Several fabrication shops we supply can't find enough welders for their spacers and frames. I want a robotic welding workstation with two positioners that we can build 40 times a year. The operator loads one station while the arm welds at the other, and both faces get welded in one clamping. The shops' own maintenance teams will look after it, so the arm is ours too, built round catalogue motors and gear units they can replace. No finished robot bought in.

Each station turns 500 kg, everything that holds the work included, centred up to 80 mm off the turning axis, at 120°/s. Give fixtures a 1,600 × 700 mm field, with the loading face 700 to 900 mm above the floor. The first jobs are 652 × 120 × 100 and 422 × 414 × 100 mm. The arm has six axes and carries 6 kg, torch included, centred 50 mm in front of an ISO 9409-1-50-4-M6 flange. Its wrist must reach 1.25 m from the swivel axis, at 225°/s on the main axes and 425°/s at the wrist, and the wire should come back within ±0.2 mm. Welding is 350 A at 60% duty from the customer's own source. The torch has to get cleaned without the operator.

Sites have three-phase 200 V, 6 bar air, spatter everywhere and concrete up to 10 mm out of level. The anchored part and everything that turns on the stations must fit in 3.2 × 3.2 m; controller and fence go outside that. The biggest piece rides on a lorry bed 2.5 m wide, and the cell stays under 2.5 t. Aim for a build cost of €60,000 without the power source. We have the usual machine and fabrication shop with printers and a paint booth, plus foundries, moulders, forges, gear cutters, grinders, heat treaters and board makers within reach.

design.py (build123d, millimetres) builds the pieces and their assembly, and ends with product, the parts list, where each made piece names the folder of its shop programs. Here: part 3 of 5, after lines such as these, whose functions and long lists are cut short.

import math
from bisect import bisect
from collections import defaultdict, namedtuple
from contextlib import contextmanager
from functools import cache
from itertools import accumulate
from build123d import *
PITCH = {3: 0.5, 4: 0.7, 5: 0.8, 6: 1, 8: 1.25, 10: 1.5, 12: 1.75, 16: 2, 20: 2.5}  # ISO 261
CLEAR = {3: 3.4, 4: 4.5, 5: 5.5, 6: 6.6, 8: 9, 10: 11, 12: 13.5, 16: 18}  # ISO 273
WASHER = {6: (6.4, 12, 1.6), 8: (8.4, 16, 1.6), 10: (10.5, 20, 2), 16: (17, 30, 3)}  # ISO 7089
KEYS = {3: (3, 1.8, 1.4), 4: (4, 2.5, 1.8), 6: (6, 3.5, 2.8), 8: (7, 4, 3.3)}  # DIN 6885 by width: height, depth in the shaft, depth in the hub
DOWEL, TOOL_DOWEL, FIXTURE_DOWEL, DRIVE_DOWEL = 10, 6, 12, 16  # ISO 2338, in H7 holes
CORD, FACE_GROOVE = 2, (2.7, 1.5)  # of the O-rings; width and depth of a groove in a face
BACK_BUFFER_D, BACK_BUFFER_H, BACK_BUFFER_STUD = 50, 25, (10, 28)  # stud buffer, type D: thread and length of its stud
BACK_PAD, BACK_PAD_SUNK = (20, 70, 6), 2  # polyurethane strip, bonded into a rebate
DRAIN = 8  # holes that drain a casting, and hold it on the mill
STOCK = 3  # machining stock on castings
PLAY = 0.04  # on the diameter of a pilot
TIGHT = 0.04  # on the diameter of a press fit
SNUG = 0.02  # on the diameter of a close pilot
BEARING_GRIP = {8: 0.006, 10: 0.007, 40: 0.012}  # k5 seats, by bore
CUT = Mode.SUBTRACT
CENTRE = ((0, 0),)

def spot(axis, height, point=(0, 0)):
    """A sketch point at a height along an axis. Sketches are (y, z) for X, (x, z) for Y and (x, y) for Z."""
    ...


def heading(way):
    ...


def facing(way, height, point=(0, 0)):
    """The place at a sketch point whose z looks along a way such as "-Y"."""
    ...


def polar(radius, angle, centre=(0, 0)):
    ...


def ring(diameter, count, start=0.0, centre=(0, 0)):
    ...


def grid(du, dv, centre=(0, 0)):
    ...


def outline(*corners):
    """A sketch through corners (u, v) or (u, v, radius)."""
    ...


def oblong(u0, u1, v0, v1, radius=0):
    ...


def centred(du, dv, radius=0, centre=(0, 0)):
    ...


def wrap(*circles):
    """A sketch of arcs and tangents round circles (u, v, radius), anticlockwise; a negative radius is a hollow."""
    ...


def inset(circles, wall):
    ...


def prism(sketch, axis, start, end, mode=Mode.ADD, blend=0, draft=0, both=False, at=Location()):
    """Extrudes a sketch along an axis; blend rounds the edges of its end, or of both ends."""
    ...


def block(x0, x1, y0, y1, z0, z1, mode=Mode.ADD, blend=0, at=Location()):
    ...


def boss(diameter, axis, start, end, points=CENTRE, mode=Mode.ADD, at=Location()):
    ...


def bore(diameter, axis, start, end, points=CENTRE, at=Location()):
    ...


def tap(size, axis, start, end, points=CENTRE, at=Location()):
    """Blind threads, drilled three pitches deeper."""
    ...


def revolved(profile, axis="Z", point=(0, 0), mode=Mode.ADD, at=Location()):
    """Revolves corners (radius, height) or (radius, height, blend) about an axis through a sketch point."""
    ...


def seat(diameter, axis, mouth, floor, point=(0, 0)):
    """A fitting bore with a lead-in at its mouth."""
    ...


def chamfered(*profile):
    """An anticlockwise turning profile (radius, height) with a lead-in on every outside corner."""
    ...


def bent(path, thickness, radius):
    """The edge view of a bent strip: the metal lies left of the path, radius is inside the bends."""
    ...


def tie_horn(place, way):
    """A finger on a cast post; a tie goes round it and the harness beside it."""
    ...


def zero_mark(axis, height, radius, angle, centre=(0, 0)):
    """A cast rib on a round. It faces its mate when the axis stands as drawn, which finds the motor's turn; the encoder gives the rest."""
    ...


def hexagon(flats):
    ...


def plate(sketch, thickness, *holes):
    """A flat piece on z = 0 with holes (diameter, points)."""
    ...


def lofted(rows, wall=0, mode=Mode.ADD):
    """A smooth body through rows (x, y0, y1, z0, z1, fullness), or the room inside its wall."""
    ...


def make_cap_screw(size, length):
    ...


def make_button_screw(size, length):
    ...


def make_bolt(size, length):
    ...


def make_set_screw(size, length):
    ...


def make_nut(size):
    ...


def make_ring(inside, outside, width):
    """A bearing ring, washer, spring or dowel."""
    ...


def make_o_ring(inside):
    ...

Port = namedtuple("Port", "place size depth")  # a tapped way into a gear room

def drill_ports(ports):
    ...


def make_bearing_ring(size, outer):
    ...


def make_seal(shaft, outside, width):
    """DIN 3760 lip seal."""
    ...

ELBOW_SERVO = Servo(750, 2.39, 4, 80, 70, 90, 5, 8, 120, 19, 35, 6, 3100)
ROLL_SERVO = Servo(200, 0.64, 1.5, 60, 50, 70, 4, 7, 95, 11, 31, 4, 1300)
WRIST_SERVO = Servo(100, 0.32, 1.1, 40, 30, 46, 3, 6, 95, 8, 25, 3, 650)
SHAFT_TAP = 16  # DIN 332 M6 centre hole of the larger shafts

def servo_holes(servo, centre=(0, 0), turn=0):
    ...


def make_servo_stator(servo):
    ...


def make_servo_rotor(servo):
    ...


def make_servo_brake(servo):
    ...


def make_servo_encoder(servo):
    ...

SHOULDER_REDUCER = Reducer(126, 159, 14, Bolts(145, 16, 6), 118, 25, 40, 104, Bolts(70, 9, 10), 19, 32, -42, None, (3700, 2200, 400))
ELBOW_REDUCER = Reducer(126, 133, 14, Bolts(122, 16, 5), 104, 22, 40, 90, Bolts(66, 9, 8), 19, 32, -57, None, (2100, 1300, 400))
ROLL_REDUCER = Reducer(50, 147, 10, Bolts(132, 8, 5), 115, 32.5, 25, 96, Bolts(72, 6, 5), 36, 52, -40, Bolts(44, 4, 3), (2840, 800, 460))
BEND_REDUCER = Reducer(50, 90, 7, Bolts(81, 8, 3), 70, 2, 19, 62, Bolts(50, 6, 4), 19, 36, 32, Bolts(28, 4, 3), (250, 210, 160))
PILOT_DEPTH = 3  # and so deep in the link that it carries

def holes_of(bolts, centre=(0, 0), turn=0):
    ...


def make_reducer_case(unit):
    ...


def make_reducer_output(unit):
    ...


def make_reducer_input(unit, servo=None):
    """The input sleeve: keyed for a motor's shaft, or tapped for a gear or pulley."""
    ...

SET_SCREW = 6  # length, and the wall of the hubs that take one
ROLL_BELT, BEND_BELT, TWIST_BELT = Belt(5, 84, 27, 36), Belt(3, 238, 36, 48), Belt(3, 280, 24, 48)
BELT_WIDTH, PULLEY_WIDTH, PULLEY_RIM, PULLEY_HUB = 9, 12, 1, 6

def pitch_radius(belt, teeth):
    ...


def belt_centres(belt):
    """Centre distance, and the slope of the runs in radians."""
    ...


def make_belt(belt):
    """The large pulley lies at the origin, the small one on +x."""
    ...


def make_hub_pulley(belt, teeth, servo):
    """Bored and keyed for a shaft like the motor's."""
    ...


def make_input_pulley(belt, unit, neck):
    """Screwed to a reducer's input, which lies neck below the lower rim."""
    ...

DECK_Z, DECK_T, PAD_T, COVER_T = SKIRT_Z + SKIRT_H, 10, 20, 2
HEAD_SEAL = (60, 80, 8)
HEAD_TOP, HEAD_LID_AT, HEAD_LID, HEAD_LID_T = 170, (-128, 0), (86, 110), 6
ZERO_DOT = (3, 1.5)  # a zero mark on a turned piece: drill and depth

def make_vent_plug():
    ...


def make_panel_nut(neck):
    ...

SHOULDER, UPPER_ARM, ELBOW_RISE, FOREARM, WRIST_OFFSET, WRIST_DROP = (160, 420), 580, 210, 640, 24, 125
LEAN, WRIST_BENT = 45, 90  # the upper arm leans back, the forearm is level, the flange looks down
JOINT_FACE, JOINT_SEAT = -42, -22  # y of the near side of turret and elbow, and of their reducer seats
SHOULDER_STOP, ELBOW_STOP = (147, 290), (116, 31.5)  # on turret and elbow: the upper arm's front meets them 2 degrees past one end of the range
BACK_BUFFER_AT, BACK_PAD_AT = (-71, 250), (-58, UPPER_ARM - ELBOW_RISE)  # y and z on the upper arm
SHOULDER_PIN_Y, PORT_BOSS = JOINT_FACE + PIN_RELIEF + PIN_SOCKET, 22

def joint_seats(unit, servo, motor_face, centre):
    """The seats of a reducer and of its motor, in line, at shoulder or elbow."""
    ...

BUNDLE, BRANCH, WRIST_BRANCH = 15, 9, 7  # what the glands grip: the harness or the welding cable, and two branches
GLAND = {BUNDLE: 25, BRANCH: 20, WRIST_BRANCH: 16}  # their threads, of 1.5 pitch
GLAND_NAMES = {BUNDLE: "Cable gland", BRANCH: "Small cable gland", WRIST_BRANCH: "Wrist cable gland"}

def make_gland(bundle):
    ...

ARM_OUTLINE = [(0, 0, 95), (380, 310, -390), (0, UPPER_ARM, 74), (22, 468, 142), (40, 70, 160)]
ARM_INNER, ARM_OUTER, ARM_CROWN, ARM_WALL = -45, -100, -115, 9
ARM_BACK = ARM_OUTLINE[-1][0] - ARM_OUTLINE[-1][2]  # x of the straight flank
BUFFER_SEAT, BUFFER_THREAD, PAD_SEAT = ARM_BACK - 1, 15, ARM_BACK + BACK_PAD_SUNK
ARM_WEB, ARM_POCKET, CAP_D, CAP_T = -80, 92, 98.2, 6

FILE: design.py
INLINE_TURN = {"shoulder": -90, "elbow": 0}  # where the motors' sockets look
ARM_HUBS = [(SHOULDER_REDUCER, (0, 0), INLINE_TURN["shoulder"] - LEAN), (ELBOW_REDUCER, (0, UPPER_ARM), INLINE_TURN["elbow"] - LEAN)]
ARM_WINDOWS = [(-62, z) for z in (190, 305, 420)]
ARM_DRAINS = [(x - 6, z - 16) for x, z in ARM_WINDOWS]
ARM_PADS = [(4, 150), (-12, 480)]  # for the user's cable clips
DUCT_OUTLINE = [(-102, 144, 10), (-54, 144, 10), (-44, 185, 10), (500, 315, -546), (-40, 455, 10), (-52, 490, 10), (-102, 490, 10)]
CABLE_X, CABLE_SIDE, CABLE_RISE, CABLE_TILT = -77, 14, 20, 25  # harness and welding cable lie so far to each side of a rib
DUCT_CROWN, DUCT_WALL, DUCT_SCREWS = -129, 2.5, [(CABLE_X, z) for z in (195, 317, 439)]
ARM_EARTH_Z, BOND_Z = 290, 225  # a stud bonds this link, which carries no motor; its wire leaves the harness below it
ARM_EARTH = facing("-Y", ARM_OUTER, (CABLE_X, ARM_EARTH_Z))
CableClamp = namedtuple("CableClamp", "name width bores screws")
TWIN_CLAMP = CableClamp("Cable clamp", 52, (-CABLE_SIDE, CABLE_SIDE), [(0, -7), (0, 7)])
SINGLE_CLAMP = CableClamp("Loop clamp", 42, (0,), [(-CABLE_SIDE, 0), (CABLE_SIDE, 0)])
CLAMP_LENGTH, CLAMP_H, CLAMP_SEAT = 26, 38, 32
CABLE_CLAMPS = [facing("-Y", ARM_OUTER, point) * Rot(0, 0, turn) for point, turn in (((-72, 108), -170), ((-61, 527), -35))]  # they aim the loops over the hubs
CLAMP_SPLIT = Pos(0, 0, CABLE_RISE) * Rot(CABLE_TILT, 0, 0)
CAP_PROFILE = chamfered((0, 0), (CAP_D / 2 - 0.1, 0), (CAP_D / 2 - 0.1, CAP_T), (0, CAP_T))
CAP_RING, CAP_SLOT = 95, 2.65  # an O-ring, squeezed a fifth, holds each cap


@cache
def upper_arm_casting():
    with BuildPart() as arm:
        prism(wrap(*ARM_OUTLINE), "Y", ARM_INNER, ARM_OUTER, blend=17)
        prism(wrap((0, 0, 72), (-18, 38, 52)), "Y", ARM_OUTER + 2, ARM_CROWN, draft=40, blend=8)
        revolved([(0, ARM_OUTER + 12), (68, ARM_OUTER + 12), (56, ARM_CROWN, 7), (0, ARM_CROWN)], "Y", (0, UPPER_ARM))
        zero_mark("Y", ARM_INNER - 7, ARM_OUTLINE[0][2], -LEAN)
        zero_mark("Y", ARM_INNER - 7, ARM_OUTLINE[2][2], 90, (0, UPPER_ARM))
        for point in ARM_PADS:
            prism(centred(22, 14, 4, point), "Y", ARM_OUTER + 6, ARM_OUTER - 4, blend=2)
        room = wrap(*inset(ARM_OUTLINE, ARM_WALL + 2)) & oblong(-200, 200, 88, UPPER_ARM - 78)
        prism(room.face(), "Y", ARM_INNER - ARM_WALL, ARM_OUTER + ARM_WALL + 3, CUT)
        boss(BACK_BUFFER_D, "X", BUFFER_SEAT, ARM_BACK + ARM_WALL, [BACK_BUFFER_AT])
        boss(22, "X", ARM_BACK, BUFFER_SEAT + BUFFER_THREAD, [BACK_BUFFER_AT])
        prism(centred(10, BACK_PAD[1] + 10, 3, (PAD_SEAT - 5, BACK_PAD_AT[1])), "Y", ARM_INNER, BACK_PAD_AT[0] - BACK_PAD[0] / 2 - 3, CUT)  # the pad has room to bulge
        for x, z in ARM_WINDOWS:
            prism(wrap((x, z - 16, 22), (x, z + 16, 22)), "Y", ARM_INNER, ARM_INNER - ARM_WALL - 1, CUT)
        for unit, centre, _ in ARM_HUBS:
            bore(ARM_POCKET - 2 * STOCK, "Y", ARM_CROWN, ARM_WEB - STOCK, [centre])
            prism(centred(10, 16, 3, (centre[0], centre[1] - 46)), "Y", ARM_CROWN, ARM_CROWN + 2.2, CUT)  # notch to lever the cap out
            bore(unit.body, "Y", ARM_INNER, JOINT_SEAT - unit.out_z + PILOT_DEPTH + 2, [centre])
    return arm.part


def hub_holes(unit, centre, turn):
    """A reducer's output threads, seen from the upper arm."""
    output = facing("-Y", 0, centre) * Rot(0, 0, turn)
    return [tuple((output * Pos(hole)).position)[::2] for hole in holes_of(unit.out_bolts)]


def make_upper_arm():
    with BuildPart() as arm:
        add(upper_arm_casting())
        for unit, centre, turn in ARM_HUBS:
            face = JOINT_SEAT - unit.out_z
            bore(unit.body + 6, "Y", ARM_INNER, face + PILOT_DEPTH, [centre])
            seat(unit.out_d, "Y", face + PILOT_DEPTH, face, centre)
            bore(ARM_POCKET, "Y", ARM_CROWN, ARM_WEB, [centre])
            seat(CAP_D, "Y", ARM_CROWN, ARM_CROWN + CAP_T, centre)
            bore(CLEAR[unit.out_bolts.size], "Y", ARM_WEB, face, hub_holes(unit, centre, turn))
            bore(10, "Y", ARM_WEB, face, [centre])  # the old grease leaves here
        bore(DRAIN, "Y", ARM_OUTER, ARM_INNER, ARM_DRAINS)
        bore(4, "Y", ARM_OUTER, ARM_OUTER + ARM_WALL + 3, DUCT_SCREWS)
        bore(4, "Z", -ARM_WALL - 3, 0, TWIN_CLAMP.screws, CABLE_CLAMPS[0])
        tap(4, "Z", 0, -10, TWIN_CLAMP.screws, CABLE_CLAMPS[1])
        bore(5, "Z", -ARM_WALL - 3, 0, at=ARM_EARTH)
        bore(BACK_BUFFER_STUD[0], "X", BUFFER_SEAT, BUFFER_SEAT + BUFFER_THREAD, [BACK_BUFFER_AT])
    return arm.part


def make_hub_cap():
    groove = make_ring(CAP_RING, CAP_D, CAP_SLOT)
    with BuildPart() as cap:
        revolved(CAP_PROFILE)
        with Locations((0, 0, (CAP_T - CAP_SLOT) / 2)):
            add(groove, mode=CUT)
    return cap.part


def make_cable_cover():
    with BuildPart() as cover:
        prism(wrap(*DUCT_OUTLINE), "Y", ARM_OUTER, DUCT_CROWN, blend=6)
        prism(wrap(*inset(DUCT_OUTLINE, DUCT_WALL)), "Y", ARM_OUTER, DUCT_CROWN + DUCT_WALL, CUT, blend=6 - DUCT_WALL)
        prism(oblong(CABLE_X - 24, CABLE_X + 29, DUCT_CROWN + DUCT_WALL + 0.3, ARM_OUTER + 8, 6), "Z", 100, 520, CUT)
        boss(11, "Y", ARM_OUTER, DUCT_CROWN + 1, DUCT_SCREWS)
        block(CABLE_X - 1.5, CABLE_X + 1.5, DUCT_CROWN + 1, ARM_OUTER, 160, 474)  # keeps the welding cable's heat off the harness
        block(CABLE_X - 2, CABLE_X + 2, ARM_OUTER - 15, ARM_OUTER, BOND_Z + 10, ARM_EARTH_Z + 8, CUT)
        bore(CLEAR[4], "Y", ARM_OUTER, DUCT_CROWN, DUCT_SCREWS)
        bore(7.6, "Y", ARM_OUTER - 13, DUCT_CROWN, DUCT_SCREWS)
    return cover.part


def make_cable_clamp(kind, half):
    """One half of a clamp that two screws close on the harness, the welding cable or both. Its bores are flared, and squeeze them by 0.4 mm."""
    r, mouth = BUNDLE / 2 - 0.2, CLAMP_LENGTH / 2 + 7
    with BuildPart() as clamp:
        prism(centred(kind.width, CLAMP_LENGTH, 2), "Z", 0, CLAMP_H, blend=1.5)
        for x in kind.bores:
            revolved([(0, -mouth), (r + 1.5, -mouth), (r, -8), (r, 8), (r + 1.5, mouth), (0, mouth)], "Y", (x, 0), CUT, CLAMP_SPLIT)
        bore(CLEAR[4], "Z", 0, CLAMP_H, kind.screws)
        bore(8.2, "Z", CLAMP_SEAT, CLAMP_H, kind.screws)
        split(bisect_by=Plane(CLAMP_SPLIT), keep=half)
    return clamp.part


# ------------------------------------------------------------------ elbow housing: origin on axis 3, x along the forearm
ELBOW_OUTLINE = [(0, 0, 78), (150, 62, 16), (150, 160, 16), (132, 160, 16), (0, 75, 16)]
ELBOW_FAR, ELBOW_MOTOR_Y, ELBOW_WALL, NECK_FRONT = 42, 45, 9, 166
BARREL_BACK, BARREL_STEP, BARREL_FRONT, BARREL_R = 126, 144, 207, 90
ROLL_AXIS = (0, ELBOW_RISE)
ROLL_SEAT, ROLL_MOTOR_X, BELT_CASE_X, ROLL_BELT_X, ROLL_COVER_X = 168, 123, 114, 104, 80
ROLL_MOTOR_TURN, ROLL_COVER_T = -25, 3
ROLL_MOTOR_AT = polar(belt_centres(ROLL_BELT)[0], ROLL_MOTOR_TURN, ROLL_AXIS)
ROLL_PLATE_T, ROLL_PLATE_SCREWS, ROLL_PLATE_SLIDE = 6, [(14, 38), (-14, -38)], 2
ROLL_MOUNT = facing("+X", ROLL_MOTOR_X, ROLL_MOTOR_AT) * Rot(0, 0, ROLL_MOTOR_TURN)
BELT_CASE = [(-6, ELBOW_RISE + 26, 36), (-6, ELBOW_RISE - 6, 36), (*ROLL_MOTOR_AT, 48)]
ROLL_COVER_SCREWS = [(-6, ELBOW_RISE + 55), polar(42, ROLL_MOTOR_TURN, ROLL_MOTOR_AT), (50, 146), (80, 213)]
BELT_ROOM = 5.5  # beside the belt's pitch line
TOP_PAD_Z, TOP_PAD_HOLES = 95, grid(50, 70, (-64, 0))  # for accessories: four M8, 50 by 70 apart
FEEDER_SCREWS, FEEDER_FOOT_T, FEEDER_BACK, FEEDER_FRONT = [(-74, -38), (-103, 78), (-70, 78)], 10, -168, -60
FEEDER_PORTS, FEEDER_NOSE = {"power": (66, 56), "gas": (84, 60), "control": (98, 60), "wire": (122, 56)}, 14
NECK_HATCH, NECK_HATCH_AT, NECK_HATCH_SCREWS = 52, (82, 84), ring(54, 4)
# The harness's loop winds half a turn round the neck to its far side; the welding cable's stands off the hub and ends on its front
ELBOW_CLAMPS = [facing("+Y", ELBOW_FAR, (106, 23)) * Rot(0, 0, 123), facing("+X", NECK_FRONT, (-20, 86)) * Rot(0, 0, 105)]
NECK_TIE, BACK_TIE = (92, 60, 102), (52, 60, 100)
ELBOW_PORTS = Port(facing("-Z", -81, (0, 24)), 6, 49), Port(facing("+Z", 100, (0, 24)), 10, 69)  # grease inlet and vent
ELBOW_EYE, NECK_PAD = (-138, 72), Pos(48, -10, 125) * Rot(0, -33, 0)  # for the hanger and the clip of the wire's conduit
TIE_POST_END, ELBOW_DRAINS = 68, [(-102, -30), (-100, 50), (92, 126)]

@cache
def elbow_casting():
    with BuildPart() as elbow:
        prism(wrap(*ELBOW_OUTLINE), "Y", JOINT_FACE, ELBOW_FAR, blend=6, both=True)
        prism(wrap(*inset(ELBOW_OUTLINE, ELBOW_WALL)), "Y", JOINT_FACE + ELBOW_WALL, ELBOW_FAR - ELBOW_WALL, CUT)
        rear = outline((-128, -60, 8), (-95, -60, 8), (-50, -45), (-20, 60), (-20, 90, 8), (-108, 90, 8), (-128, 72, 8))
        prism(rear, "Y", JOINT_FACE + 1, ELBOW_FAR - 1)
        prism(outline((-118, -48, 6), (-84, -48, 6), (-84, 20, 30), (-48, 68, 5), (-118, 68, 8)), "Y", ELBOW_FAR, JOINT_FACE + ELBOW_WALL + 1, CUT)
        prism(centred(76, 86, 6, (-64, 1)), "Z", 74, TOP_PAD_Z)
        boss(17, "Y", 20, ELBOW_MOTOR_Y, FEEDER_SCREWS)
        prism(wrap((*ELBOW_EYE, 14), (-118, 64, 14)), "Y", JOINT_FACE + 1, JOINT_FACE + ELBOW_WALL + 1)
        bore(12, "Y", JOINT_FACE, JOINT_FACE + ELBOW_WALL + 1, [ELBOW_EYE])
        prism(centred(70, 44, 8), "Z", -4, 8, blend=3, at=NECK_PAD)
        prism(outline((JOINT_FACE + 4, 64), (JOINT_FACE + 4, 170), (-62, 170), (-62, 120), (JOINT_FACE - 2, 64)), "X", BARREL_BACK + 6, BARREL_BACK + 15)  # rib under the barrel
        boss(146, "Y", JOINT_FACE + 2, 4)
        boss(26, "Y", JOINT_FACE, JOINT_FACE + 34, [ELBOW_STOP])
        block(78, 90, JOINT_FACE - 1, JOINT_FACE + 4, -2, 2, at=Rot(0, -90 - LEAN, 0))  # zero mark
        boss(116, "Y", 0, ELBOW_MOTOR_Y + STOCK)
        for port in ELBOW_PORTS:
            boss(PORT_BOSS, "Z", -port.depth, 0, at=port.place)
        revolved([(0, BARREL_BACK), (80, BARREL_BACK, 5), (81, BARREL_STEP), (BARREL_R - 1, BARREL_STEP, 4), (BARREL_R, BARREL_FRONT, 3), (0, BARREL_FRONT)], "X", ROLL_AXIS)
        for x in (150, 178):  # pads for a conduit bracket
            block(x, x + 18, -32, 32, ELBOW_RISE + 70, ELBOW_RISE + 96, blend=3)
        zero_mark("X", BARREL_FRONT - 9, BARREL_R, -120, ROLL_AXIS)
        pulleys = [(*ROLL_AXIS, pitch_radius(ROLL_BELT, ROLL_BELT.large)), (*ROLL_MOTOR_AT, pitch_radius(ROLL_BELT, ROLL_BELT.small))]
        prism(wrap(*inset(pulleys, -BELT_ROOM)), "X", ROLL_COVER_X, BELT_CASE_X, CUT)
        prism(wrap(*BELT_CASE), "X", BELT_CASE_X - STOCK, ROLL_MOTOR_X - 2)
        prism(wrap(*inset(BELT_CASE[:2], 1), (45, 195, 40)), "X", BELT_CASE_X, BARREL_BACK + 2)
        prism(centred(62, 88, 18), "Z", BELT_CASE_X - ROLL_MOTOR_X, STOCK, at=ROLL_MOUNT)
        boss(9, "Y", ELBOW_FAR - 4, TIE_POST_END, [NECK_TIE[::2], BACK_TIE[::2]])
        tie_horn(NECK_TIE, (1, 0, 0))
        tie_horn(BACK_TIE, (0, 0, 1))
        bore(ROLL_REDUCER.od + 3, "X", ROLL_SEAT + STOCK, BARREL_FRONT, [ROLL_AXIS])
        bore(ROLL_REDUCER.body - 2 * STOCK, "X", ROLL_SEAT - ROLL_REDUCER.depth + 1, BARREL_FRONT, [ROLL_AXIS])
        bore(58, "X", BELT_CASE_X - STOCK, BARREL_FRONT, [ROLL_AXIS])
        bore(52, "X", 100, 130, [ROLL_MOTOR_AT])  # the motor comes off with its pulley
        bore(ELBOW_REDUCER.od - STOCK, "Y", JOINT_FACE, JOINT_SEAT - STOCK)
        bore(ELBOW_SERVO.pilot - 2 * STOCK, "Y", JOINT_FACE, 60)
        bore(40, "Y", JOINT_FACE, ELBOW_FAR, [NECK_HATCH_AT])
        prism(Pos(*NECK_HATCH_AT) * Rot(0, 0, 45) * centred(NECK_HATCH + 4, NECK_HATCH + 4, 7), "Y", JOINT_FACE, JOINT_FACE + COVER_T, CUT)
    return elbow.part


def make_elbow_housing():
    with BuildPart() as elbow:
        add(elbow_casting())
        bore(118, "Y", ELBOW_MOTOR_Y, 60)
        bore(DRAIN, "Y", JOINT_FACE, ELBOW_FAR, ELBOW_DRAINS)
        prism(centred(64, 90, 18), "Z", 0, STOCK, CUT, at=ROLL_MOUNT)
        joint_seats(ELBOW_REDUCER, ELBOW_SERVO, ELBOW_MOTOR_Y, (0, 0))
        bore(ROLL_REDUCER.od + 9, "X", ROLL_SEAT, BARREL_FRONT, [ROLL_AXIS])
        seat(ROLL_REDUCER.body, "X", ROLL_SEAT, ROLL_SEAT - ROLL_REDUCER.depth - 1.5, ROLL_AXIS)
        tap(5, "X", ROLL_SEAT, ROLL_SEAT - 12, holes_of(ROLL_REDUCER.case_bolts, ROLL_AXIS))
        bore(4, "Z", -20, 0, ROLL_PLATE_SCREWS, ROLL_MOUNT)
        tap(4, "X", BELT_CASE_X - STOCK, BELT_CASE_X + 7, ROLL_COVER_SCREWS)
        tap(6, "Y", ELBOW_MOTOR_Y, ELBOW_MOTOR_Y - 12, FEEDER_SCREWS)
        tap(8, "Z", TOP_PAD_Z, TOP_PAD_Z - 20, TOP_PAD_HOLES)
        tap(12, "Y", JOINT_FACE, JOINT_FACE + 23, [ELBOW_STOP])
        bore(4, "Y", JOINT_FACE, JOINT_FACE + ELBOW_WALL, [(NECK_HATCH_AT[0] + u, NECK_HATCH_AT[1] + v) for u, v in NECK_HATCH_SCREWS])
        for place in ELBOW_CLAMPS:
            bore(4, "Z", -ELBOW_WALL, 0, SINGLE_CLAMP.screws, place)
        drill_ports(ELBOW_PORTS)
    return elbow.part


def make_wire_feeder():
    """On the elbow's far side; the wire comes in at the back from the user's drum"""
    foot, wire = ELBOW_MOTOR_Y + FEEDER_FOOT_T, FEEDER_PORTS["wire"]
    with BuildPart() as feeder:
        prism(oblong(-114, FEEDER_FRONT, -48, 88, 8), "Y", ELBOW_MOTOR_Y, foot)
        block(FEEDER_BACK, FEEDER_FRONT, foot - 4, 140, 4, 71, blend=3)  # roll case
        boss(62, "Y", foot - 4, 150, [(-122, -22)])  # motor
        boss(26, "X", FEEDER_FRONT - 4, FEEDER_FRONT + FEEDER_NOSE, [wire])  # socket of the torch cable
        boss(14, "X", FEEDER_BACK - 16, FEEDER_BACK + 4, [wire])  # coupling of the wire's conduit
        bore(3, "X", FEEDER_BACK - 16, FEEDER_FRONT + FEEDER_NOSE, [wire])
        bore(CLEAR[6], "Y", ELBOW_MOTOR_Y, foot, FEEDER_SCREWS)
    return feeder.part


def make_neck_hatch():
    return plate(Rot(0, 0, 45) * centred(NECK_HATCH, NECK_HATCH, 5), COVER_T, (CLEAR[4], NECK_HATCH_SCREWS))


def make_roll_plate():
    """Its slots let the belt be tightened."""
    (u, v), slide = ROLL_PLATE_SCREWS[0], ROLL_PLATE_SLIDE
    with BuildPart() as mount:
        prism(wrap((25, -25, 5), (25, 25, 5), (u, v, 8), (-25, 25, 5), (-25, -25, 5), (-u, -v, 8)), "Z", 0, ROLL_PLATE_T)
        bore(ROLL_SERVO.pilot + 0.3, "Z", 0, ROLL_PLATE_T)
        bore(ROLL_SERVO.screw, "Z", 0, ROLL_PLATE_T, servo_holes(ROLL_SERVO))
        for u, v in ROLL_PLATE_SCREWS:
            prism(wrap((u - slide, v, 2.4), (u + slide, v, 2.4)), "Z", 0, ROLL_PLATE_T, CUT)
    return mount.part


def make_roll_cover():
    rim = BELT_CASE_X - STOCK
    with BuildPart() as cover:
        prism(wrap(*BELT_CASE), "X", rim, ROLL_COVER_X, blend=8)
        prism(wrap(*inset(BELT_CASE, ROLL_COVER_T)), "X", rim, ROLL_COVER_X + ROLL_COVER_T, CUT, blend=5)
        boss(11, "X", rim, ROLL_COVER_X + 2.5, ROLL_COVER_SCREWS)
        bore(CLEAR[4], "X", rim, ROLL_COVER_X, ROLL_COVER_SCREWS)
        bore(7.6, "X", rim - 13, ROLL_COVER_X, ROLL_COVER_SCREWS)
        bore(GLAND[WRIST_BRANCH] + 0.4, "X", rim, ROLL_COVER_X, [ROLL_AXIS])
        prism(wrap(*inset(ELBOW_OUTLINE, -1)), "Y", JOINT_FACE - 1, ELBOW_FAR + 1, CUT)
    return cover.part


# ------------------------------------------------------------------ forearm: origin on axis 4 over axis 3
ROOT_FACE = ROLL_SEAT + ROLL_REDUCER.out_z
ROOT_WALL, TUNNEL, LINER_D = 12, 88, 33
HOOD_ROWS = [(216, -64, 80, -76, 80, 2.3), (250, -65, 79, -68, 85, 2.8), (300, -65, 74, -58, 86, 3.2), (350, -65, 66, -54, 84, 3.2), (388, -63, 58, -53, 79, 3.2)]
SPINE_ROWS = [(376, -66, 44, 52, 77, 3), (430, -66, 16, 40, 72, 3), (490, -66, -14, 18, 64, 3), (550, -66, -39, -8, 54, 3), (590, -66, -48, -20, 46, 3)]
HOOD_WALL, GUIDE_PAD_Z = 6, 94
EYE_TOP = 85  # the torch bracket passes over it when the wrist is bent right up
HOOD_FRONT, HOOD_COVER_SCREWS = facing("+X", HOOD_ROWS[-1][0]), [polar(50, a) for a in (40, 218, 315)]  # shuts the way to the root's screws
TIE_POST, TIE_POST_AT = 30, (0, 7.5)  # a spacer inside that cover holds the wrist's wires on axis 4
HOOD_HATCH, HOOD_HATCH_SIZE, HOOD_HATCH_SCREWS = Pos(312, -2, -61) * Rot(0, 174, 0), (124, 80), grid(110, 50)  # to the wrist motors' plugs
SIDE_OUTLINE = [(242, -27, 12), (300, -27, 12), (340, -12, -26), (FOREARM, 0, 46), (340, 8, 80), (242, 76, 12)]
SIDE_INNER, SIDE_FLOOR, SIDE_SEAM, SIDE_CROWN, SIDE_WALL = -50, -70, -82, -115, 4
SIDE_SCREWS = [(238, 80), (238, -31), (304, -31), (352, 80), (520, 57), (520, -16), (FOREARM + 39.5, 0)]
BEND_SEAT = -44
BEND_OUT = BEND_SEAT - BEND_REDUCER.out_z
BEND_AXIS = (FOREARM, 0)
BEND_BELT_Y, TWIST_BELT_Y = BEND_SEAT - BEND_REDUCER.in_z - PULLEY_WIDTH / 2, -101
BEND_MOTOR_TURN, TWIST_MOTOR_TURN = 170.5, 172.5
BEND_MOTOR_AT = polar(belt_centres(BEND_BELT)[0], BEND_MOTOR_TURN, BEND_AXIS)
TWIST_MOTOR_AT = polar(belt_centres(TWIST_BELT)[0], TWIST_MOTOR_TURN, BEND_AXIS)
MOTOR_PLATE_T, MOTOR_PLATE_SCREWS = 4, [(-28.5, -12), (28.5, 12)]
MOTOR_PADS = {BEND_MOTOR_AT: SIDE_FLOOR, TWIST_MOTOR_AT: SIDE_SEAM}  # the outer belt's motor stands further out, so that its shaft fills the pulley
LINER_END, LINER_SEAT, LINER_FLANGE_T, LINER_SCREWS = ROLL_COVER_X + 12, ROOT_FACE + ROOT_WALL, 3, ring(47, 2, 90)
LINER_PROFILE = chamfered((12, LINER_END), (LINER_D / 2 - 0.08, LINER_END), (LINER_D / 2 - 0.08, LINER_SEAT),
                          (29, LINER_SEAT), (29, LINER_SEAT + LINER_FLANGE_T), (12, LINER_SEAT + LINER_FLANGE_T))


def belt_room(wall, post):
    """The room of the two wrist belts, between the posts of the cover screws."""
    with BuildSketch(mode=Mode.PRIVATE) as room:
        add(wrap(*inset(SIDE_OUTLINE, wall)))
        with Locations(*SIDE_SCREWS):
            Circle(post, mode=CUT)
    return room.face()


@cache
def forearm_casting():
    with BuildPart() as forearm:
        lofted(HOOD_ROWS)
        lofted(SPINE_ROWS)
        revolved([(0, ROOT_FACE - PILOT_DEPTH - 2), (55, ROOT_FACE - PILOT_DEPTH - 2), (56, BARREL_FRONT + 2), (BARREL_R - 2, BARREL_FRONT + 2),
                  (BARREL_R - 3, 226, 6), (0, 226)], "X")
        block(228, 290, -62, 22, 70, GUIDE_PAD_Z, blend=4)  # pad for the user's accessories
        lofted([(224, *HOOD_ROWS[0][1:]), *HOOD_ROWS[1:-1], (381, *HOOD_ROWS[-1][1:])], HOOD_WALL, CUT)
        prism(centred(*HOOD_HATCH_SIZE, 14), "Z", -12, 0, at=HOOD_HATCH)
        prism(centred(HOOD_HATCH_SIZE[0] - 28, HOOD_HATCH_SIZE[1] - 14, 8), "Z", -20, 8, CUT, at=HOOD_HATCH)
        prism(centred(200, 120), "Z", 0, 8, CUT, at=HOOD_HATCH * Pos(-25, 0))
        prism(wrap(*SIDE_OUTLINE), "Y", SIDE_SEAM - STOCK, SIDE_INNER, blend=5)
        revolved([(0, SIDE_FLOOR - 2), (52, SIDE_FLOOR - 2, 4), (53, SIDE_INNER + 1), (0, SIDE_INNER + 1)], "Y", BEND_AXIS)
        prism(outline((-62, 52), (-28, 45), (-32, EYE_TOP, 10), (-58, EYE_TOP, 10)), "X", 515, 525)  # eye for the lines of other tools
        bore(12, "X", 510, 530, [(-45, EYE_TOP - 14)])
        bore(TUNNEL, "X", ROOT_FACE + ROOT_WALL, 230)
        bore(TUNNEL - 4, "X", 375, 392)
        zero_mark("X", BARREL_FRONT + 8, BARREL_R - 2, -120)
        zero_mark("Y", SIDE_INNER - 6, 53, 90, BEND_AXIS)
        prism(belt_room(SIDE_WALL + 1, 6), "Y", SIDE_SEAM - STOCK, SIDE_FLOOR + 8, CUT)
        for centre, pad in MOTOR_PADS.items():
            prism(centred(68, 40, 4, centre), "Y", SIDE_FLOOR + 9, pad - 2)
            prism(centred(46, 47, 3, (centre[0], centre[1] - 1.5)), "Y", pad - 2, -30, CUT)
        boss(62, "Y", SIDE_FLOOR + 9, SIDE_FLOOR - 2, [BEND_AXIS])
        boss(98, "Y", SIDE_FLOOR + 9, SIDE_FLOOR + 1, [BEND_AXIS])
        bore(40, "Y", SIDE_SEAM, 0, [BEND_AXIS])
    return forearm.part


def make_forearm():
    with BuildPart() as forearm:
        add(forearm_casting())
        block(227, 700, -100, SIDE_SEAM, -100, 100, CUT)
        bore(120, "X", 180, ROOT_FACE - PILOT_DEPTH)
        seat(ROLL_REDUCER.out_d, "X", ROOT_FACE - PILOT_DEPTH, ROOT_FACE)
        bore(LINER_D, "X", ROOT_FACE, LINER_SEAT)
        bore(4, "X", ROOT_FACE, LINER_SEAT, LINER_SCREWS)
        bore(CLEAR[5], "X", ROOT_FACE, ROOT_FACE + ROOT_WALL, holes_of(ROLL_REDUCER.out_bolts))
        for (x, z), pad in MOTOR_PADS.items():
            prism(centred(69, 41, 4, (x, z)), "Y", pad, pad - 2, CUT)
            tap(4, "Y", pad, pad + 10, [(x + u, z + v) for u, v in MOTOR_PLATE_SCREWS])
        bore(63, "Y", SIDE_FLOOR, SIDE_FLOOR - 2, [BEND_AXIS])
        bore(BEND_REDUCER.od + 3, "Y", SIDE_INNER + 1, BEND_OUT + PILOT_DEPTH, [BEND_AXIS])
        seat(BEND_REDUCER.out_d, "Y", BEND_OUT + PILOT_DEPTH, BEND_OUT, BEND_AXIS)
        bore(CLEAR[4], "Y", SIDE_FLOOR, BEND_OUT, holes_of(BEND_REDUCER.out_bolts, BEND_AXIS))
        tap(4, "Y", SIDE_SEAM, SIDE_SEAM + 9, SIDE_SCREWS)
        bore(4, "Z", -14, 0, HOOD_HATCH_SCREWS, HOOD_HATCH)
        bore(4, "Z", -HOOD_WALL - 1, 0, HOOD_COVER_SCREWS, HOOD_FRONT)
    return forearm.part


def make_hood_cover():
    upper, near, far = ((*point, 6) for point in HOOD_COVER_SCREWS)
    rim = (0, 0, TUNNEL / 2 + 2)
    return plate(wrap(upper, rim, near, rim, far, rim), COVER_T, (CLEAR[4], HOOD_COVER_SCREWS + [TIE_POST_AT]))


def make_tie_post():
    return plate(hexagon(7), TIE_POST, (4, CENTRE))


def make_hood_hatch():
    return plate(centred(*HOOD_HATCH_SIZE, 14), COVER_T, (CLEAR[4], HOOD_HATCH_SCREWS))


@cache
def side_cover_casting():
    with BuildPart() as cover:
        prism(wrap(*SIDE_OUTLINE), "Y", SIDE_SEAM + 2, SIDE_CROWN, blend=8)
        prism(belt_room(SIDE_WALL + 1, 8), "Y", SIDE_SEAM + 2, SIDE_CROWN + SIDE_WALL + 1, CUT)
        prism(wrap((395, 36, 5), (592, 0, 5)), "Y", SIDE_CROWN - 1, SIDE_CROWN + 1, CUT, draft=30)  # long crease
        prism(wrap((244, 32, 3), (316, 16, 3)), "Y", SIDE_CROWN - 1, SIDE_CROWN + 1, CUT, draft=30)  # crease over the lower lobe
        prism(outline((349, SIDE_CROWN - 1), (355, SIDE_CROWN - 1), (353, SIDE_CROWN + 1), (351, SIDE_CROWN + 1)), "Z", 0, 100, CUT)  # seam across the knee
    return cover.part


def make_side_cover():
    with BuildPart() as cover:
        add(side_cover_casting())
        block(200, 700, SIDE_SEAM, 0, -100, 100, CUT)
        bore(CLEAR[4], "Y", SIDE_SEAM, SIDE_CROWN, SIDE_SCREWS)
        bore(8, "Y", SIDE_SEAM - 13, SIDE_CROWN, SIDE_SCREWS)
    return cover.part


def make_motor_plate():
    """Its slots let the belt be tightened."""
    with BuildPart() as mount:
        prism(centred(70, 42, 3), "Z", 0, MOTOR_PLATE_T)
        bore(WRIST_SERVO.pilot + 0.3, "Z", 0, MOTOR_PLATE_T)
        bore(3, "Z", 0, MOTOR_PLATE_T, servo_holes(WRIST_SERVO))
        for u, v in MOTOR_PLATE_SCREWS:
            prism(wrap((u - 1.2, v, 2.25), (u + 1.2, v, 2.25)), "Z", 0, MOTOR_PLATE_T, CUT)
    return mount.part


# ------------------------------------------------------------------ wrist: origin on axis 5, flange down
TWIST_AXIS = (WRIST_OFFSET, 0)
WRIST_TOP, WRIST_LOW, WRIST_R, WRIST_ROOM, WRIST_ROOF = 28, -68, 43, 69, 10
TWIST_SEAL, NOSE_SEAL, HYPOID_RATIO = (30, 47, 7), (45, 62, 7), 20
TWIST_BEARING, PINION_BEARING, PULLEY_BEARING = (40, 52, 7), (10, 22, 8), (8, 19, 6)  # 71808, 3900, 698
PRELOAD_SHIM, PINION_SHIM, NOSE_SHIM_T = (35.2, 40, 0.5), (10.1, 13, 0.5), 0.5  # the last two set the hypoid pair's mesh
NOSE_TOP, NOSE_FLANGE, NOSE_LOW, NOSE_R, NOSE_RIM, NOSE_SCREWS = WRIST_LOW + 10, WRIST_LOW - 10, -108, 36, 47.5, ring(84, 6)
LOWER_BEARING, TOOL_BACK = NOSE_LOW + NOSE_SEAL[2] + 3, NOSE_LOW - 2
TOOL_R, TOOL_RECESS, TOOL_BOLTS, TOOL_PIN = 31.5, (31.5, 6), ring(50, 4, 45), [(25, 0)]  # ISO 9409-1-50-4-M6
TOOL_TAPPED, TOOL_DRILLED = 10.5, 12  # depths of its threads
TOOL_BORE, CROWN_BORE, CROWN_TOP = 24, 35, -12
WRIST_PLUG, WRIST_PLUG_BOSS = facing("+Y", WRIST_R + 3, (WRIST_OFFSET, -36)), 14  # for grease
Circlip = namedtuple("Circlip", "shaft t groove slot lug band hole gap")  # DIN 471
CROWN_CLIP = Circlip(35, 1.5, 33, 1.6, 5.6, 3.9, 2.5, 5)
PINION_NUT, PINION_PITCH, PINION_THREAD = (10, 18, 4), 0.75, 6  # KM0
RETAINER, PINION_FLAT = (19, 69.6, 1.5), 0.5  # the retainer takes the pinion's thrust from its bearing to the reducer's case
RETAINER_FREE = 0.5  # from the housing: it is ground 0.1 thicker than the gap between bearing and case, and dishes so far; drawn flat
PINION_NECK, PINION_STEP = 9, BEND_BELT_Y + PULLEY_WIDTH / 2 + PULLEY_BEARING[2]  # the nut passes it, and the tail's bearing lies against its end
PINION_SPACER = (8.1, 10.5, BEND_BELT_Y - TWIST_BELT_Y - PULLEY_HUB)  # between that bearing and the pulley's hub
PINION_KEY, PINION_KEYWAY = 16, facing("+X", WRIST_SERVO.shaft / 2 - KEYS[WRIST_SERVO.key][1], (TWIST_BELT_Y + PULLEY_HUB / 2, 0))  # length, floor
PINION_SEAT, PINION_WAY, PINION_WAY_END = BEND_SEAT + BEND_REDUCER.depth + RETAINER[2], 16.5, -10
NOSE_SEAT, SPINDLE_SEAT = TWIST_BEARING[1] / 2, (TWIST_BEARING[0] + BEARING_GRIP[TWIST_BEARING[0]]) / 2  # H6 and k5
CROWN_SEAT, CROWN_STEP, SEAL_LAND = (CROWN_BORE + 2 * TIGHT) / 2, NOSE_TOP - PRELOAD_SHIM[2], NOSE_SEAL[0] / 2
NOSE_PROFILE = chamfered((NOSE_SEAL[1] / 2, NOSE_LOW), (NOSE_R, NOSE_LOW), (NOSE_R, NOSE_FLANGE), (NOSE_RIM, NOSE_FLANGE), (NOSE_RIM, WRIST_LOW - NOSE_SHIM_T),
                         ((WRIST_ROOM - PLAY) / 2, WRIST_LOW - NOSE_SHIM_T), ((WRIST_ROOM - PLAY) / 2, NOSE_TOP), (NOSE_SEAT, NOSE_TOP),
                         (NOSE_SEAT, NOSE_TOP - TWIST_BEARING[2]), (24, NOSE_TOP - TWIST_BEARING[2]), (24, LOWER_BEARING + TWIST_BEARING[2]),
                         (NOSE_SEAT, LOWER_BEARING + TWIST_BEARING[2]), (NOSE_SEAT, NOSE_LOW + NOSE_SEAL[2]), (NOSE_SEAL[1] / 2, NOSE_LOW + NOSE_SEAL[2]))
SPINDLE_PROFILE = chamfered((TOOL_RECESS[0] / 2, -WRIST_DROP), (TOOL_R, -WRIST_DROP), (TOOL_R, TOOL_BACK), (SEAL_LAND, TOOL_BACK), (SEAL_LAND, LOWER_BEARING - 3),
                            (SEAL_LAND - 1, LOWER_BEARING), (SPINDLE_SEAT, LOWER_BEARING), (SPINDLE_SEAT, CROWN_STEP), (CROWN_SEAT, CROWN_STEP),
                            (CROWN_SEAT, CROWN_TOP + 6), (15, CROWN_TOP + 6), (15, WRIST_TOP + 1), (TOOL_BORE / 2, WRIST_TOP + 1),
                            (TOOL_BORE / 2, TOOL_RECESS[1] - WRIST_DROP), (TOOL_RECESS[0] / 2, TOOL_RECESS[1] - WRIST_DROP))


@cache
def wrist_casting():
    with BuildPart() as wrist:
        revolved([(0, WRIST_LOW - 2), (47.5, WRIST_LOW - 2), (47.5, WRIST_LOW + 14, 3), (WRIST_R, WRIST_LOW + 18, 3), (WRIST_R - 2, 22, 12),
                  (29, WRIST_TOP - 2), (28, WRIST_TOP + 2), (0, WRIST_TOP + 2)], "Z", TWIST_AXIS)
        revolved([(0, BEND_SEAT - 2), (46, BEND_SEAT - 2), (45, -30, 4), (24, -14, 10), (0, -12)], "Y")
        boss(WRIST_PLUG_BOSS, "Z", -8, 2, at=WRIST_PLUG)
        zero_mark("Y", BEND_SEAT + 6, 45.5, 90)
        bore(WRIST_ROOM - 4, "Z", WRIST_LOW - 2, WRIST_ROOF - 2, [TWIST_AXIS])
        bore(34, "Z", 0, WRIST_TOP + 2, [TWIST_AXIS])
    return wrist.part


def make_wrist_housing():
    with BuildPart() as wrist:
        add(wrist_casting())
        bore(94, "Y", BEND_SEAT - 2, BEND_SEAT)
        bore(100, "Z", WRIST_LOW - 2, WRIST_LOW, [TWIST_AXIS])
        bore(TWIST_SEAL[1] + 4, "Z", WRIST_TOP, 50, [TWIST_AXIS])
        seat(WRIST_ROOM, "Z", WRIST_LOW, WRIST_ROOF, TWIST_AXIS)
        seat(TWIST_SEAL[1], "Z", WRIST_TOP, WRIST_TOP - TWIST_SEAL[2], TWIST_AXIS)
        seat(BEND_REDUCER.body, "Y", BEND_SEAT, PINION_SEAT + RETAINER_FREE)
        seat(PINION_BEARING[1] - SNUG / 2, "Y", PINION_SEAT + RETAINER_FREE, PINION_SEAT + PINION_BEARING[2])
        bore(PINION_WAY, "Y", PINION_SEAT, PINION_WAY_END)
        tap(3, "Y", BEND_SEAT, BEND_SEAT + 6, holes_of(BEND_REDUCER.case_bolts))
        tap(4, "Z", WRIST_LOW, WRIST_LOW + 8, [(WRIST_OFFSET + u, v) for u, v in NOSE_SCREWS])
        bore(WRIST_PLUG_BOSS + 1, "Z", 0, 2, at=WRIST_PLUG)
        bore(6, "Z", -14, 0, at=WRIST_PLUG)
    return wrist.part


def make_wrist_nose():
    with BuildPart() as nose:
        revolved(NOSE_PROFILE)
        bore(CLEAR[4], "Z", NOSE_FLANGE, WRIST_LOW, NOSE_SCREWS)
        bore(ZERO_DOT[0], "Y", NOSE_R - ZERO_DOT[1], NOSE_R, [(0, NOSE_LOW + 10)])
    return nose.part


def make_nose_shim():
    with BuildPart() as shim:
        add(make_ring(WRIST_ROOM + 0.5, 2 * NOSE_RIM, NOSE_SHIM_T))
        bore(CLEAR[4], "Z", 0, NOSE_SHIM_T, NOSE_SCREWS)
    return shim.part


def make_tool_spindle():
    groove = make_ring(CROWN_CLIP.groove, CROWN_BORE + 2, CROWN_CLIP.slot)
    with BuildPart() as spindle:
        revolved(SPINDLE_PROFILE)
        with Locations((0, 0, CROWN_TOP)):
            add(groove, mode=CUT)
        bore(6, "Z", -WRIST_DROP, TOOL_TAPPED - WRIST_DROP, TOOL_BOLTS)
        bore(6 - PITCH[6], "Z", -WRIST_DROP, TOOL_DRILLED - WRIST_DROP, TOOL_BOLTS)
        bore(TOOL_DOWEL, "Z", -WRIST_DROP, 9 - WRIST_DROP, TOOL_PIN)
        bore(ZERO_DOT[0], "Y", TOOL_R - ZERO_DOT[1], TOOL_R, [(0, TOOL_BACK - 5)])
    return spindle.part


def make_hypoid_crown():
    with BuildPart() as crown:
        revolved([(CROWN_BORE / 2, NOSE_TOP), (21.5, NOSE_TOP), (21.5, -20), (33, -20), (33, -7.5), (25, -7.5), (23, CROWN_TOP), (CROWN_BORE / 2, CROWN_TOP)])
    return crown.part


def make_circlip(size):
    inner, across = size.groove / 2, size.gap / 2 + size.hole
    down = math.sqrt((inner + size.lug - size.hole) ** 2 - across ** 2)
    with BuildPart() as clip:
        boss(size.groove + 1.6 * size.band, "Z", 0, size.t, [(0, 0.2 * size.band)])
        block(-across - size.hole, across + size.hole, -2 * inner, -0.6 * inner, 0, size.t)  # lugs
        boss(size.groove + 2 * size.lug, "Z", 0, size.t, mode=Mode.INTERSECT)
        bore(size.groove, "Z", 0, size.t)
        block(-size.gap / 2, size.gap / 2, -2 * inner, 0, 0, size.t, CUT)
        bore(size.hole, "Z", 0, size.t, [(-across, -down), (across, -down)])
    return clip.part


def make_pinion_nut():
    inside, outside, width = PINION_NUT
    with BuildPart() as lock_nut:
        revolved([(inside / 2, 0), (6.7, 0), (outside / 2, 1.3), (outside / 2, width), (inside / 2, width)])
        with PolarLocations(outside / 2, 4):
            Box(4, 3, 2 * width, mode=CUT)
    return lock_nut.part


def pinion_key_plan():
    r = WRIST_SERVO.key / 2
    return wrap((r - PINION_KEY / 2, 0, r), (PINION_KEY / 2 - r, 0, r))


def make_pinion_key():
    return plate(pinion_key_plan(), KEYS[WRIST_SERVO.key][0])


def make_hypoid_pinion():
    shoulder, start, end = PINION_SEAT + PINION_BEARING[2] + PINION_SHIM[2], PINION_SEAT - PINION_THREAD, TWIST_BELT_Y - PULLEY_WIDTH / 2
    journal, tail = ((inside + BEARING_GRIP[inside]) / 2 for inside, *_ in (PINION_BEARING, PULLEY_BEARING))
    screw = PINION_NUT[0] / 2
    with BuildPart() as pinion:
        revolved([(0, end), (tail, end), (tail, PINION_STEP), (PINION_NECK / 2, PINION_STEP), (PINION_NECK / 2, start), (screw, start),
                  (screw, PINION_SEAT), (journal, PINION_SEAT), (journal, shoulder), (6.5, shoulder), (6.5, -26), (7, -25), (6, -12), (0, -12)], "Y")
        block(-6, PINION_FLAT - PULLEY_BEARING[0] / 2, -5, 5, -PULLEY_WIDTH, PULLEY_WIDTH / 2 + PULLEY_HUB, CUT, at=facing("+Y", TWIST_BELT_Y))
        prism(pinion_key_plan(), "Z", 0, WRIST_SERVO.key, CUT, at=PINION_KEYWAY)
    return pinion.part


# ------------------------------------------------------------------ torch: origin in the tool flange
BRACKET_T, BRACKET_W, BRACKET_X, BRACKET_DROP = 12, 64, 100, 155
TORCH_BOLTS, TORCH_SOCKET = grid(28, 28, (0, -130)), 12
TORCH_PINS = [(-14, -130), (14, -130)]
CENTRING_PROFILE = chamfered((9, -10), ((TOOL_BORE + TIGHT) / 2, -10), ((TOOL_BORE + TIGHT) / 2, 0), ((TOOL_RECESS[0] - SNUG) / 2, 0),
                             ((TOOL_RECESS[0] - SNUG) / 2, TOOL_RECESS[1] - 0.2), (9, TOOL_RECESS[1] - 0.2))
TORCH_TOP, TORCH_LEAN, TORCH_BODY, NECK_STRAIGHT, NECK_R, NECK_BEND, NOZZLE = (135, -100), 8, 110, 75, 90, 33, 92
TORCH = Pos(TORCH_TOP[0], 0, TORCH_TOP[1]) * Rot(0, TORCH_LEAN, 0)
NECK_CENTRE = TORCH * Pos(-NECK_R, 0, -TORCH_BODY - NECK_STRAIGHT)
NECK_END = NECK_CENTRE * Rot(0, NECK_BEND, 0) * Pos(NECK_R, 0)


def make_torch_bracket():
    with BuildPart() as bracket:
        prism(bent([(BRACKET_X, -BRACKET_DROP), (BRACKET_X, 0), (-36, 0)], BRACKET_T, 24), "Y", -BRACKET_W / 2, BRACKET_W / 2)
        bore(TOOL_BORE, "Z", -BRACKET_T, 0)
        bore(CLEAR[6], "Z", -BRACKET_T, 0, TOOL_BOLTS)
        bore(TOOL_DOWEL, "Z", -BRACKET_T, 0, TOOL_PIN)
        bore(TOOL_DOWEL, "X", BRACKET_X - BRACKET_T, BRACKET_X, TORCH_PINS)
        bore(CLEAR[6], "X", BRACKET_X - BRACKET_T, BRACKET_X, TORCH_BOLTS)
    return bracket.part


def make_torch_body():
    """With its insulated mount, and the socket of the torch cable on top. The cone holds the sprung seat of the neck, which gives way and opens a switch in a collision."""
    with BuildPart() as body:
        revolved([(0, -TORCH_BODY), (13, -TORCH_BODY), (23, -55, 30), (24, -14), (17, -14), (17, 0, 2), (0, 0)], at=TORCH)
        prism(centred(42, 44, 4, (0, -130)), "X", BRACKET_X, BRACKET_X + 22)
        bore(6, "X", BRACKET_X, BRACKET_X + 11, TORCH_BOLTS)
        bore(TOOL_DOWEL, "X", BRACKET_X, BRACKET_X + 9, TORCH_PINS)
        bore(18, "Z", -TORCH_SOCKET, 0, at=TORCH)
        bore(5, "Z", -TORCH_BODY, 0, at=TORCH)
    return body.part


def make_torch_neck():
    with BuildPart() as neck:
        with BuildSketch(Plane(NECK_CENTRE * Pos(NECK_R, 0))) as pipe:
            Circle(10)
            Circle(2.5, mode=CUT)
        extrude(amount=NECK_STRAIGHT)
        revolve(pipe.sketch, Axis(NECK_CENTRE.position, (0, 1, 0)), NECK_BEND)
    return neck.part


def make_gas_nozzle():
    with BuildPart() as nozzle:
        revolved([(6, 0), (13, 0), (13, -22), (12, -24), (12, -70), (9, -NOZZLE), (7.5, -NOZZLE), (10, -68), (10, -20), (6, -20)])
    return nozzle.part


def make_contact_tip():
    """The gas diffuser with its 45 mm tip for 1.2 mm wire."""
    with BuildPart() as tip:
        revolved([(2.5, 0), (6, 0), (6, 45 - NOZZLE), (4, 45 - NOZZLE), (4, 8 - NOZZLE), (2, -NOZZLE), (0.7, -NOZZLE), (0.7, -40), (2.5, -40)])
        bore(2.5, "Y", -6, 6, [(0, -30)])
    return tip.part


# ------------------------------------------------------------------ assembly records
PLACES, SHAPES, PIECES = defaultdict(list), {}, {}
BODIES, JOINS, JOINTS, LOOPS, COUPLES, STOPS, DRIVES = defaultdict(list, ground=[]), [], [], [], [], [], []
ORDER = []
BENCH = [ORDER]  # the lists of steps that are open: the cell, and groups built aside
GREY, YELLOW, CYAN, TEAL, RED, WHITE = (f"{colour} paint" for colour in ("#606062", "#f0ec20", "#08f0f4", "#22a8ac", "#b81c1c", "#d2d2d4"))
STEEL, SHEET, IRON, CAST_ALUMINIUM = "mild steel S235", "steel DC01", "cast iron", "aluminium A356"
DUCTILE_IRON = "ductile iron"  # of the two castings that take the blow of a stop
LAMINATE = "#6b4423 plastic"
PADS = {}  # the base's faced pads, by the signs of their x and y
# Screws are of class 10.9. On moving links they are set in thread locker, which also seals those that open into grease.
FASTENERS = {"Cap screw": ("ISO4762", make_cap_screw), "Button screw": ("ISO7380", make_button_screw),
             "Bolt": ("ISO4017", make_bolt), "Set screw": ("ISO4026", make_set_screw)}


def made(name, material, finish, function, *sizes, **more):
    SHAPES[name] = function, sizes
    PIECES[name] = {"folder": name.lower().replace(" ", "_"), "material": material, "finish": finish, **more}
    return name


def bought(name, sold_as, material, finish, grams, function, *sizes, **more):
    SHAPES[name] = function, sizes
    PIECES[name] = {"bought": sold_as, "material": material, "finish": finish, **({"grams": round(grams)} if grams else {}), **more}
    return name


def thread(size, axis, start, end, points=CENTRE, male=False, pitch=None):
    return [{"male": male, "d": size, "pitch": pitch or PITCH[size], "from": list(spot(axis, start, p)), "to": list(spot(axis, end, p))} for p in points]


def fastener(kind, size, length):
    standard, function = FASTENERS[kind]
    return bought(f"{kind} M{size}x{length}", f"{standard} M{size}x{length}", "steel", "blackened steel", None, function, size, length)


def nut(size):
    return bought(f"Nut M{size}", f"ISO4032 M{size}", "steel", "blackened steel", None, make_nut, size)


def washer(size):
    return bought(f"Washer M{size}", f"ISO7089 M{size}", "steel", "zinc steel", None, make_ring, *WASHER[size])


def o_ring(inside):
    return bought(f"O-ring {inside}x{CORD}", f"ORING {inside}x{CORD}", "rubber NBR", "black rubber", None, make_o_ring, inside)

def shim_ring(size):
    return bought(f"Shim ring {size[0]:.0f}", "shim ring {:.0f} x {} x {}, chosen in steps of 0.02".format(*size), "steel", "bright steel", None, make_ring, *size)


class Link:
    """A body, and a frame in which pieces are placed on it."""

    def __init__(self, body, frame=Location()):
        self.body, self.frame = body, frame

    def at(self, place=Location(), body=None):
        return Link(body or self.body, self.frame * place)

    def point(self, *xyz):
        return [round(c, 3) for c in (self.frame * Pos(*xyz)).position]

    def way(self, way):
        unit = heading(way) if isinstance(way, str) else Vector(way).normalized()
        return [round(c, 6) for c in (self.frame * Pos(unit)).position - self.frame.position]

    def copy(self, piece, place=Location()):
        PLACES[piece].append(self.frame * place)
        BODIES[self.body].append(name := f"{piece}-{len(PLACES[piece])}")
        return name

    def step(self, names, way="+Z", travel=80):
        BENCH[-1].append({"put": list(names), "from": self.way(way), "travel": travel})
        return names

    def put(self, piece, place=Location(), way="+Z", travel=80, **joins):
        """One copy as one step; a word such as weld or press names the copies that it is joined to."""
        name, = self.step([self.copy(piece, place)], way, travel)
        JOINS.extend([name, other, kind] for kind, others in joins.items() for other in others)
        return name

    def screws(self, kind, size, length, way, height, points, travel=0):
        """Screws whose heads bear at a height and look along a way."""
        return self.step([self.copy(fastener(kind, size, length), facing(way, height, p)) for p in points], way, travel or length + 2)

    def screws_on_washers(self, size, length, way, height, points, travel):
        self.step([self.copy(washer(size), facing(way, height, p)) for p in points], way, travel)
        self.at(Pos(heading(way) * WASHER[size][2])).screws("Cap screw", size, length, way, height, points, travel)

    @contextmanager
    def group(self, name, way="+Z", travel=200):
        BENCH.append([])
        yield
        steps = BENCH.pop()
        BENCH[-1].append({"group": name, "steps": steps})
        self.step(["@" + name], way, travel)

    def joint(self, name, place, way="+Z", body=None, kind="hinge", **more):
        """A joint at a place, and the link that it moves."""
        link = self.at(place, body or name)
        JOINTS.append({"name": name, "type": kind, "on": self.body, "moves": link.body, "at": link.point(0, 0, 0), "axis": link.way(way), **more})
        return link


def by_path(*moves):
    """The last step takes several straight moves, given from its place outward."""
    BENCH[-1][-1] = {"put": BENCH[-1][-1]["put"], "path": list(moves)}


def couple(follows, drive, between, **how):
    COUPLES.append({"follows": follows, "drive": drive, "between": between, **how})


def drive(joint, motor, servo, ratio, speed, efficiency, limits):
    """The motor's torque through its gearing, within the reducer's rated and peak torque."""
    torque = servo.torque * ratio * efficiency
    DRIVES.append({"joint": joint, "by": [motor.stator, motor.rotor], "rated": int(min(torque, limits[0])), "peak": int(min(3 * torque, limits[1])),
                   "speed": speed, "brake": True})


# ------------------------------------------------------------------ bought units
Motor = namedtuple("Motor", "stator rotor brake encoder shaft servo")
MOTORS = {}


def fit_servo(link, joint, servo):
    """Puts a motor on the link's z = 0; its shaft is a body of its own."""
    name = f"Servo {servo.watts} W"
    sold = f"AC servo motor 200 V {servo.watts} W, {servo.torque} N m, 3000 rpm and 5000 at most, with oil seal, 24 V brake and absolute encoder"
    shaft = link.joint(f"{joint} rotor", Location())
    parts = [on.copy(bought(f"{name} {part}", sold, "steel", finish, share * servo.grams, function, servo)) for on, part, finish, share, function in (
        (link, "stator", "#9a9a9e paint", 0.56, make_servo_stator), (shaft, "rotor", "bright steel", 0.22, make_servo_rotor),
        (link, "brake", "#77777a paint", 0.17, make_servo_brake), (link, "encoder", "black plastic", 0.05, make_servo_encoder))]
    PIECES[f"{name} rotor"]["threads"] = thread(6, "Z", servo.reach, servo.reach - SHAFT_TAP) * (servo.shaft >= 19)
    MOTORS[joint] = Motor(*link.step(parts, "-Z", servo.reach + 10), shaft, servo)
    return MOTORS[joint]


def screw_servo(link, servo, length):
    link.screws("Cap screw", servo.screw, length, "-Z", -servo.flange, servo_holes(servo))


def fit_reducer(link, name, sold, unit, output_body, input_body, servo=None):
    """Puts a reducer's case on the link's z = 0, and gives its case, output and input."""
    out, into = unit.out_bolts, unit.in_bolts
    tapped = thread(into.size, "Z", unit.in_z, unit.in_z - math.copysign(2.5 * into.size, unit.in_z), holes_of(into)) if into else []
    return link.step([
        link.copy(bought(f"{name} case", sold, "alloy steel", "grey steel", unit.grams[0], make_reducer_case, unit)),
        link.at(body=output_body).copy(bought(f"{name} output", sold, "alloy steel", "bright steel", unit.grams[1], make_reducer_output, unit,
                                              threads=thread(out.size, "Z", unit.out_z, unit.out_z - 2 * out.size, holes_of(out)))),
        link.at(body=input_body).copy(bought(f"{name} input", sold, "alloy steel", "bright steel", unit.grams[2], make_reducer_input, unit, servo, threads=tapped))])


def screw_reducer(link, unit, length):
    link.screws("Cap screw", unit.case_bolts.size, length, "+Z", unit.flange, holes_of(unit.case_bolts), 90)


def fit_seal(link, size, housing):
    text, rubber = " x ".join(map(str, size)), "FKM" if size == HEAD_SEAL else "NBR"  # the slip ring warms the headstock's
    link.put(bought(f"Shaft seal {size[0]}", f"rotary shaft seal {text}, type A, {rubber.lower()}", f"rubber {rubber}", "black rubber", size[0] * 0.6, make_seal, *size),
             Pos(0, 0, -size[2]), travel=20, press=[housing])


def fit_bearing(link, name, sold, size, inner_body, way):
    """Gives the inner and the outer ring."""
    return link.step([on.copy(bought(f"{name} {part} ring", sold, "bearing steel", "bright steel", None, make_bearing_ring, size, part == "outer"))
                      for on, part in ((link.at(body=inner_body), "inner"), (link, "outer"))], way, 80)


def fit_circlip(link, size, shaft):
    sold = f"shaft circlip DIN 471 {size.shaft} x {size.t}, groove {size.groove} x {size.slot}"
    link.put(bought(f"Circlip {size.shaft}", sold, "spring steel", "blackened steel", None, make_circlip, size), snap=[shaft])


def fit_hub_pulley(shaft, belt, teeth, servo, way="+Z", flat=0):
    """A key carries the torque; the set screw takes up the key's play and keeps the pulley in its plane."""
    diameter = servo.shaft
    name = bought(f"Pulley {belt.pitch}M {teeth} bore {diameter}", f"narrow servo pulley, round tooth {belt.pitch} mm, {teeth} teeth, keyed bore {diameter}",
                  "aluminium 6061", "aluminium", None, make_hub_pulley, belt, teeth, servo,
                  threads=thread(3, "X", -diameter / 2, -diameter / 2 - SET_SCREW, [(0, (PULLEY_WIDTH + PULLEY_HUB) / 2)]))
    pulley = shaft.put(name, way=way, travel=25)
    shaft.screws("Set screw", 3, SET_SCREW, "-X", flat - diameter / 2 - SET_SCREW, [(0, (PULLEY_WIDTH + PULLEY_HUB) / 2)])
    return pulley


def fit_input_pulley(sleeve, belt, unit, neck, length):
    name = bought(f"Pulley {belt.pitch}M {belt.large} bore {unit.bore}", f"narrow servo pulley, round tooth {belt.pitch} mm, {belt.large} teeth, bore {unit.bore}, four holes",
                  "aluminium 6061", "aluminium", None, make_input_pulley, belt, unit, neck)
    pulley = sleeve.put(name, travel=30)
    sleeve.screws("Cap screw", 3, length, "+Z", PULLEY_WIDTH / 2, holes_of(unit.in_bolts))
    return pulley


def fit_belt(link, belt):
    length = belt.pitch * belt.teeth
    name = link.copy(bought(f"Belt {length} {belt.pitch}M", f"timing belt round-tooth {belt.pitch} mm, 9 wide, endless, {length} long, {belt.teeth} teeth",
                            "rubber", "black rubber", None, make_belt, belt, flexible=True))
    BENCH[-1].append({"put": [name], "in_place": "wound"})  # slipped over the pulleys before the motor is slid tight
    return name


def fit_in_panel(link, piece, neck, thickness, kind="Panel"):
    """A gland or socket on the link's z = 0, with its nut behind the panel."""
    name = link.put(piece, travel=20)
    link.put(bought(f"{kind} nut M{neck}", f"{kind.lower()} lock nut M{neck} x 1.5", "brass", "nickel", None, make_panel_nut, neck, threads=thread(neck, "Z", 0, 5, pitch=1.5)),
             Pos(0, 0, -thickness - 5), "-Z", 15)
    return name


def fit_gland(link, thickness, bundle):
    neck = GLAND[bundle]
    gland = bought(GLAND_NAMES[bundle], f"split gland M{neck} x 1.5, closes round a finished cable or harness of {bundle} mm", "brass", "nickel", None,
                   make_gland, bundle, threads=thread(neck, "Z", 0, -11, male=True, pitch=1.5))
    fit_in_panel(link, gland, neck, thickness, "Split")


def fit_vent_plug(link):
    link.put(bought("Vent plug", "vent plug M10", "steel", "blackened steel", 15, make_vent_plug, threads=thread(10, "Z", 0, -HEAD_LID_T, male=True)))
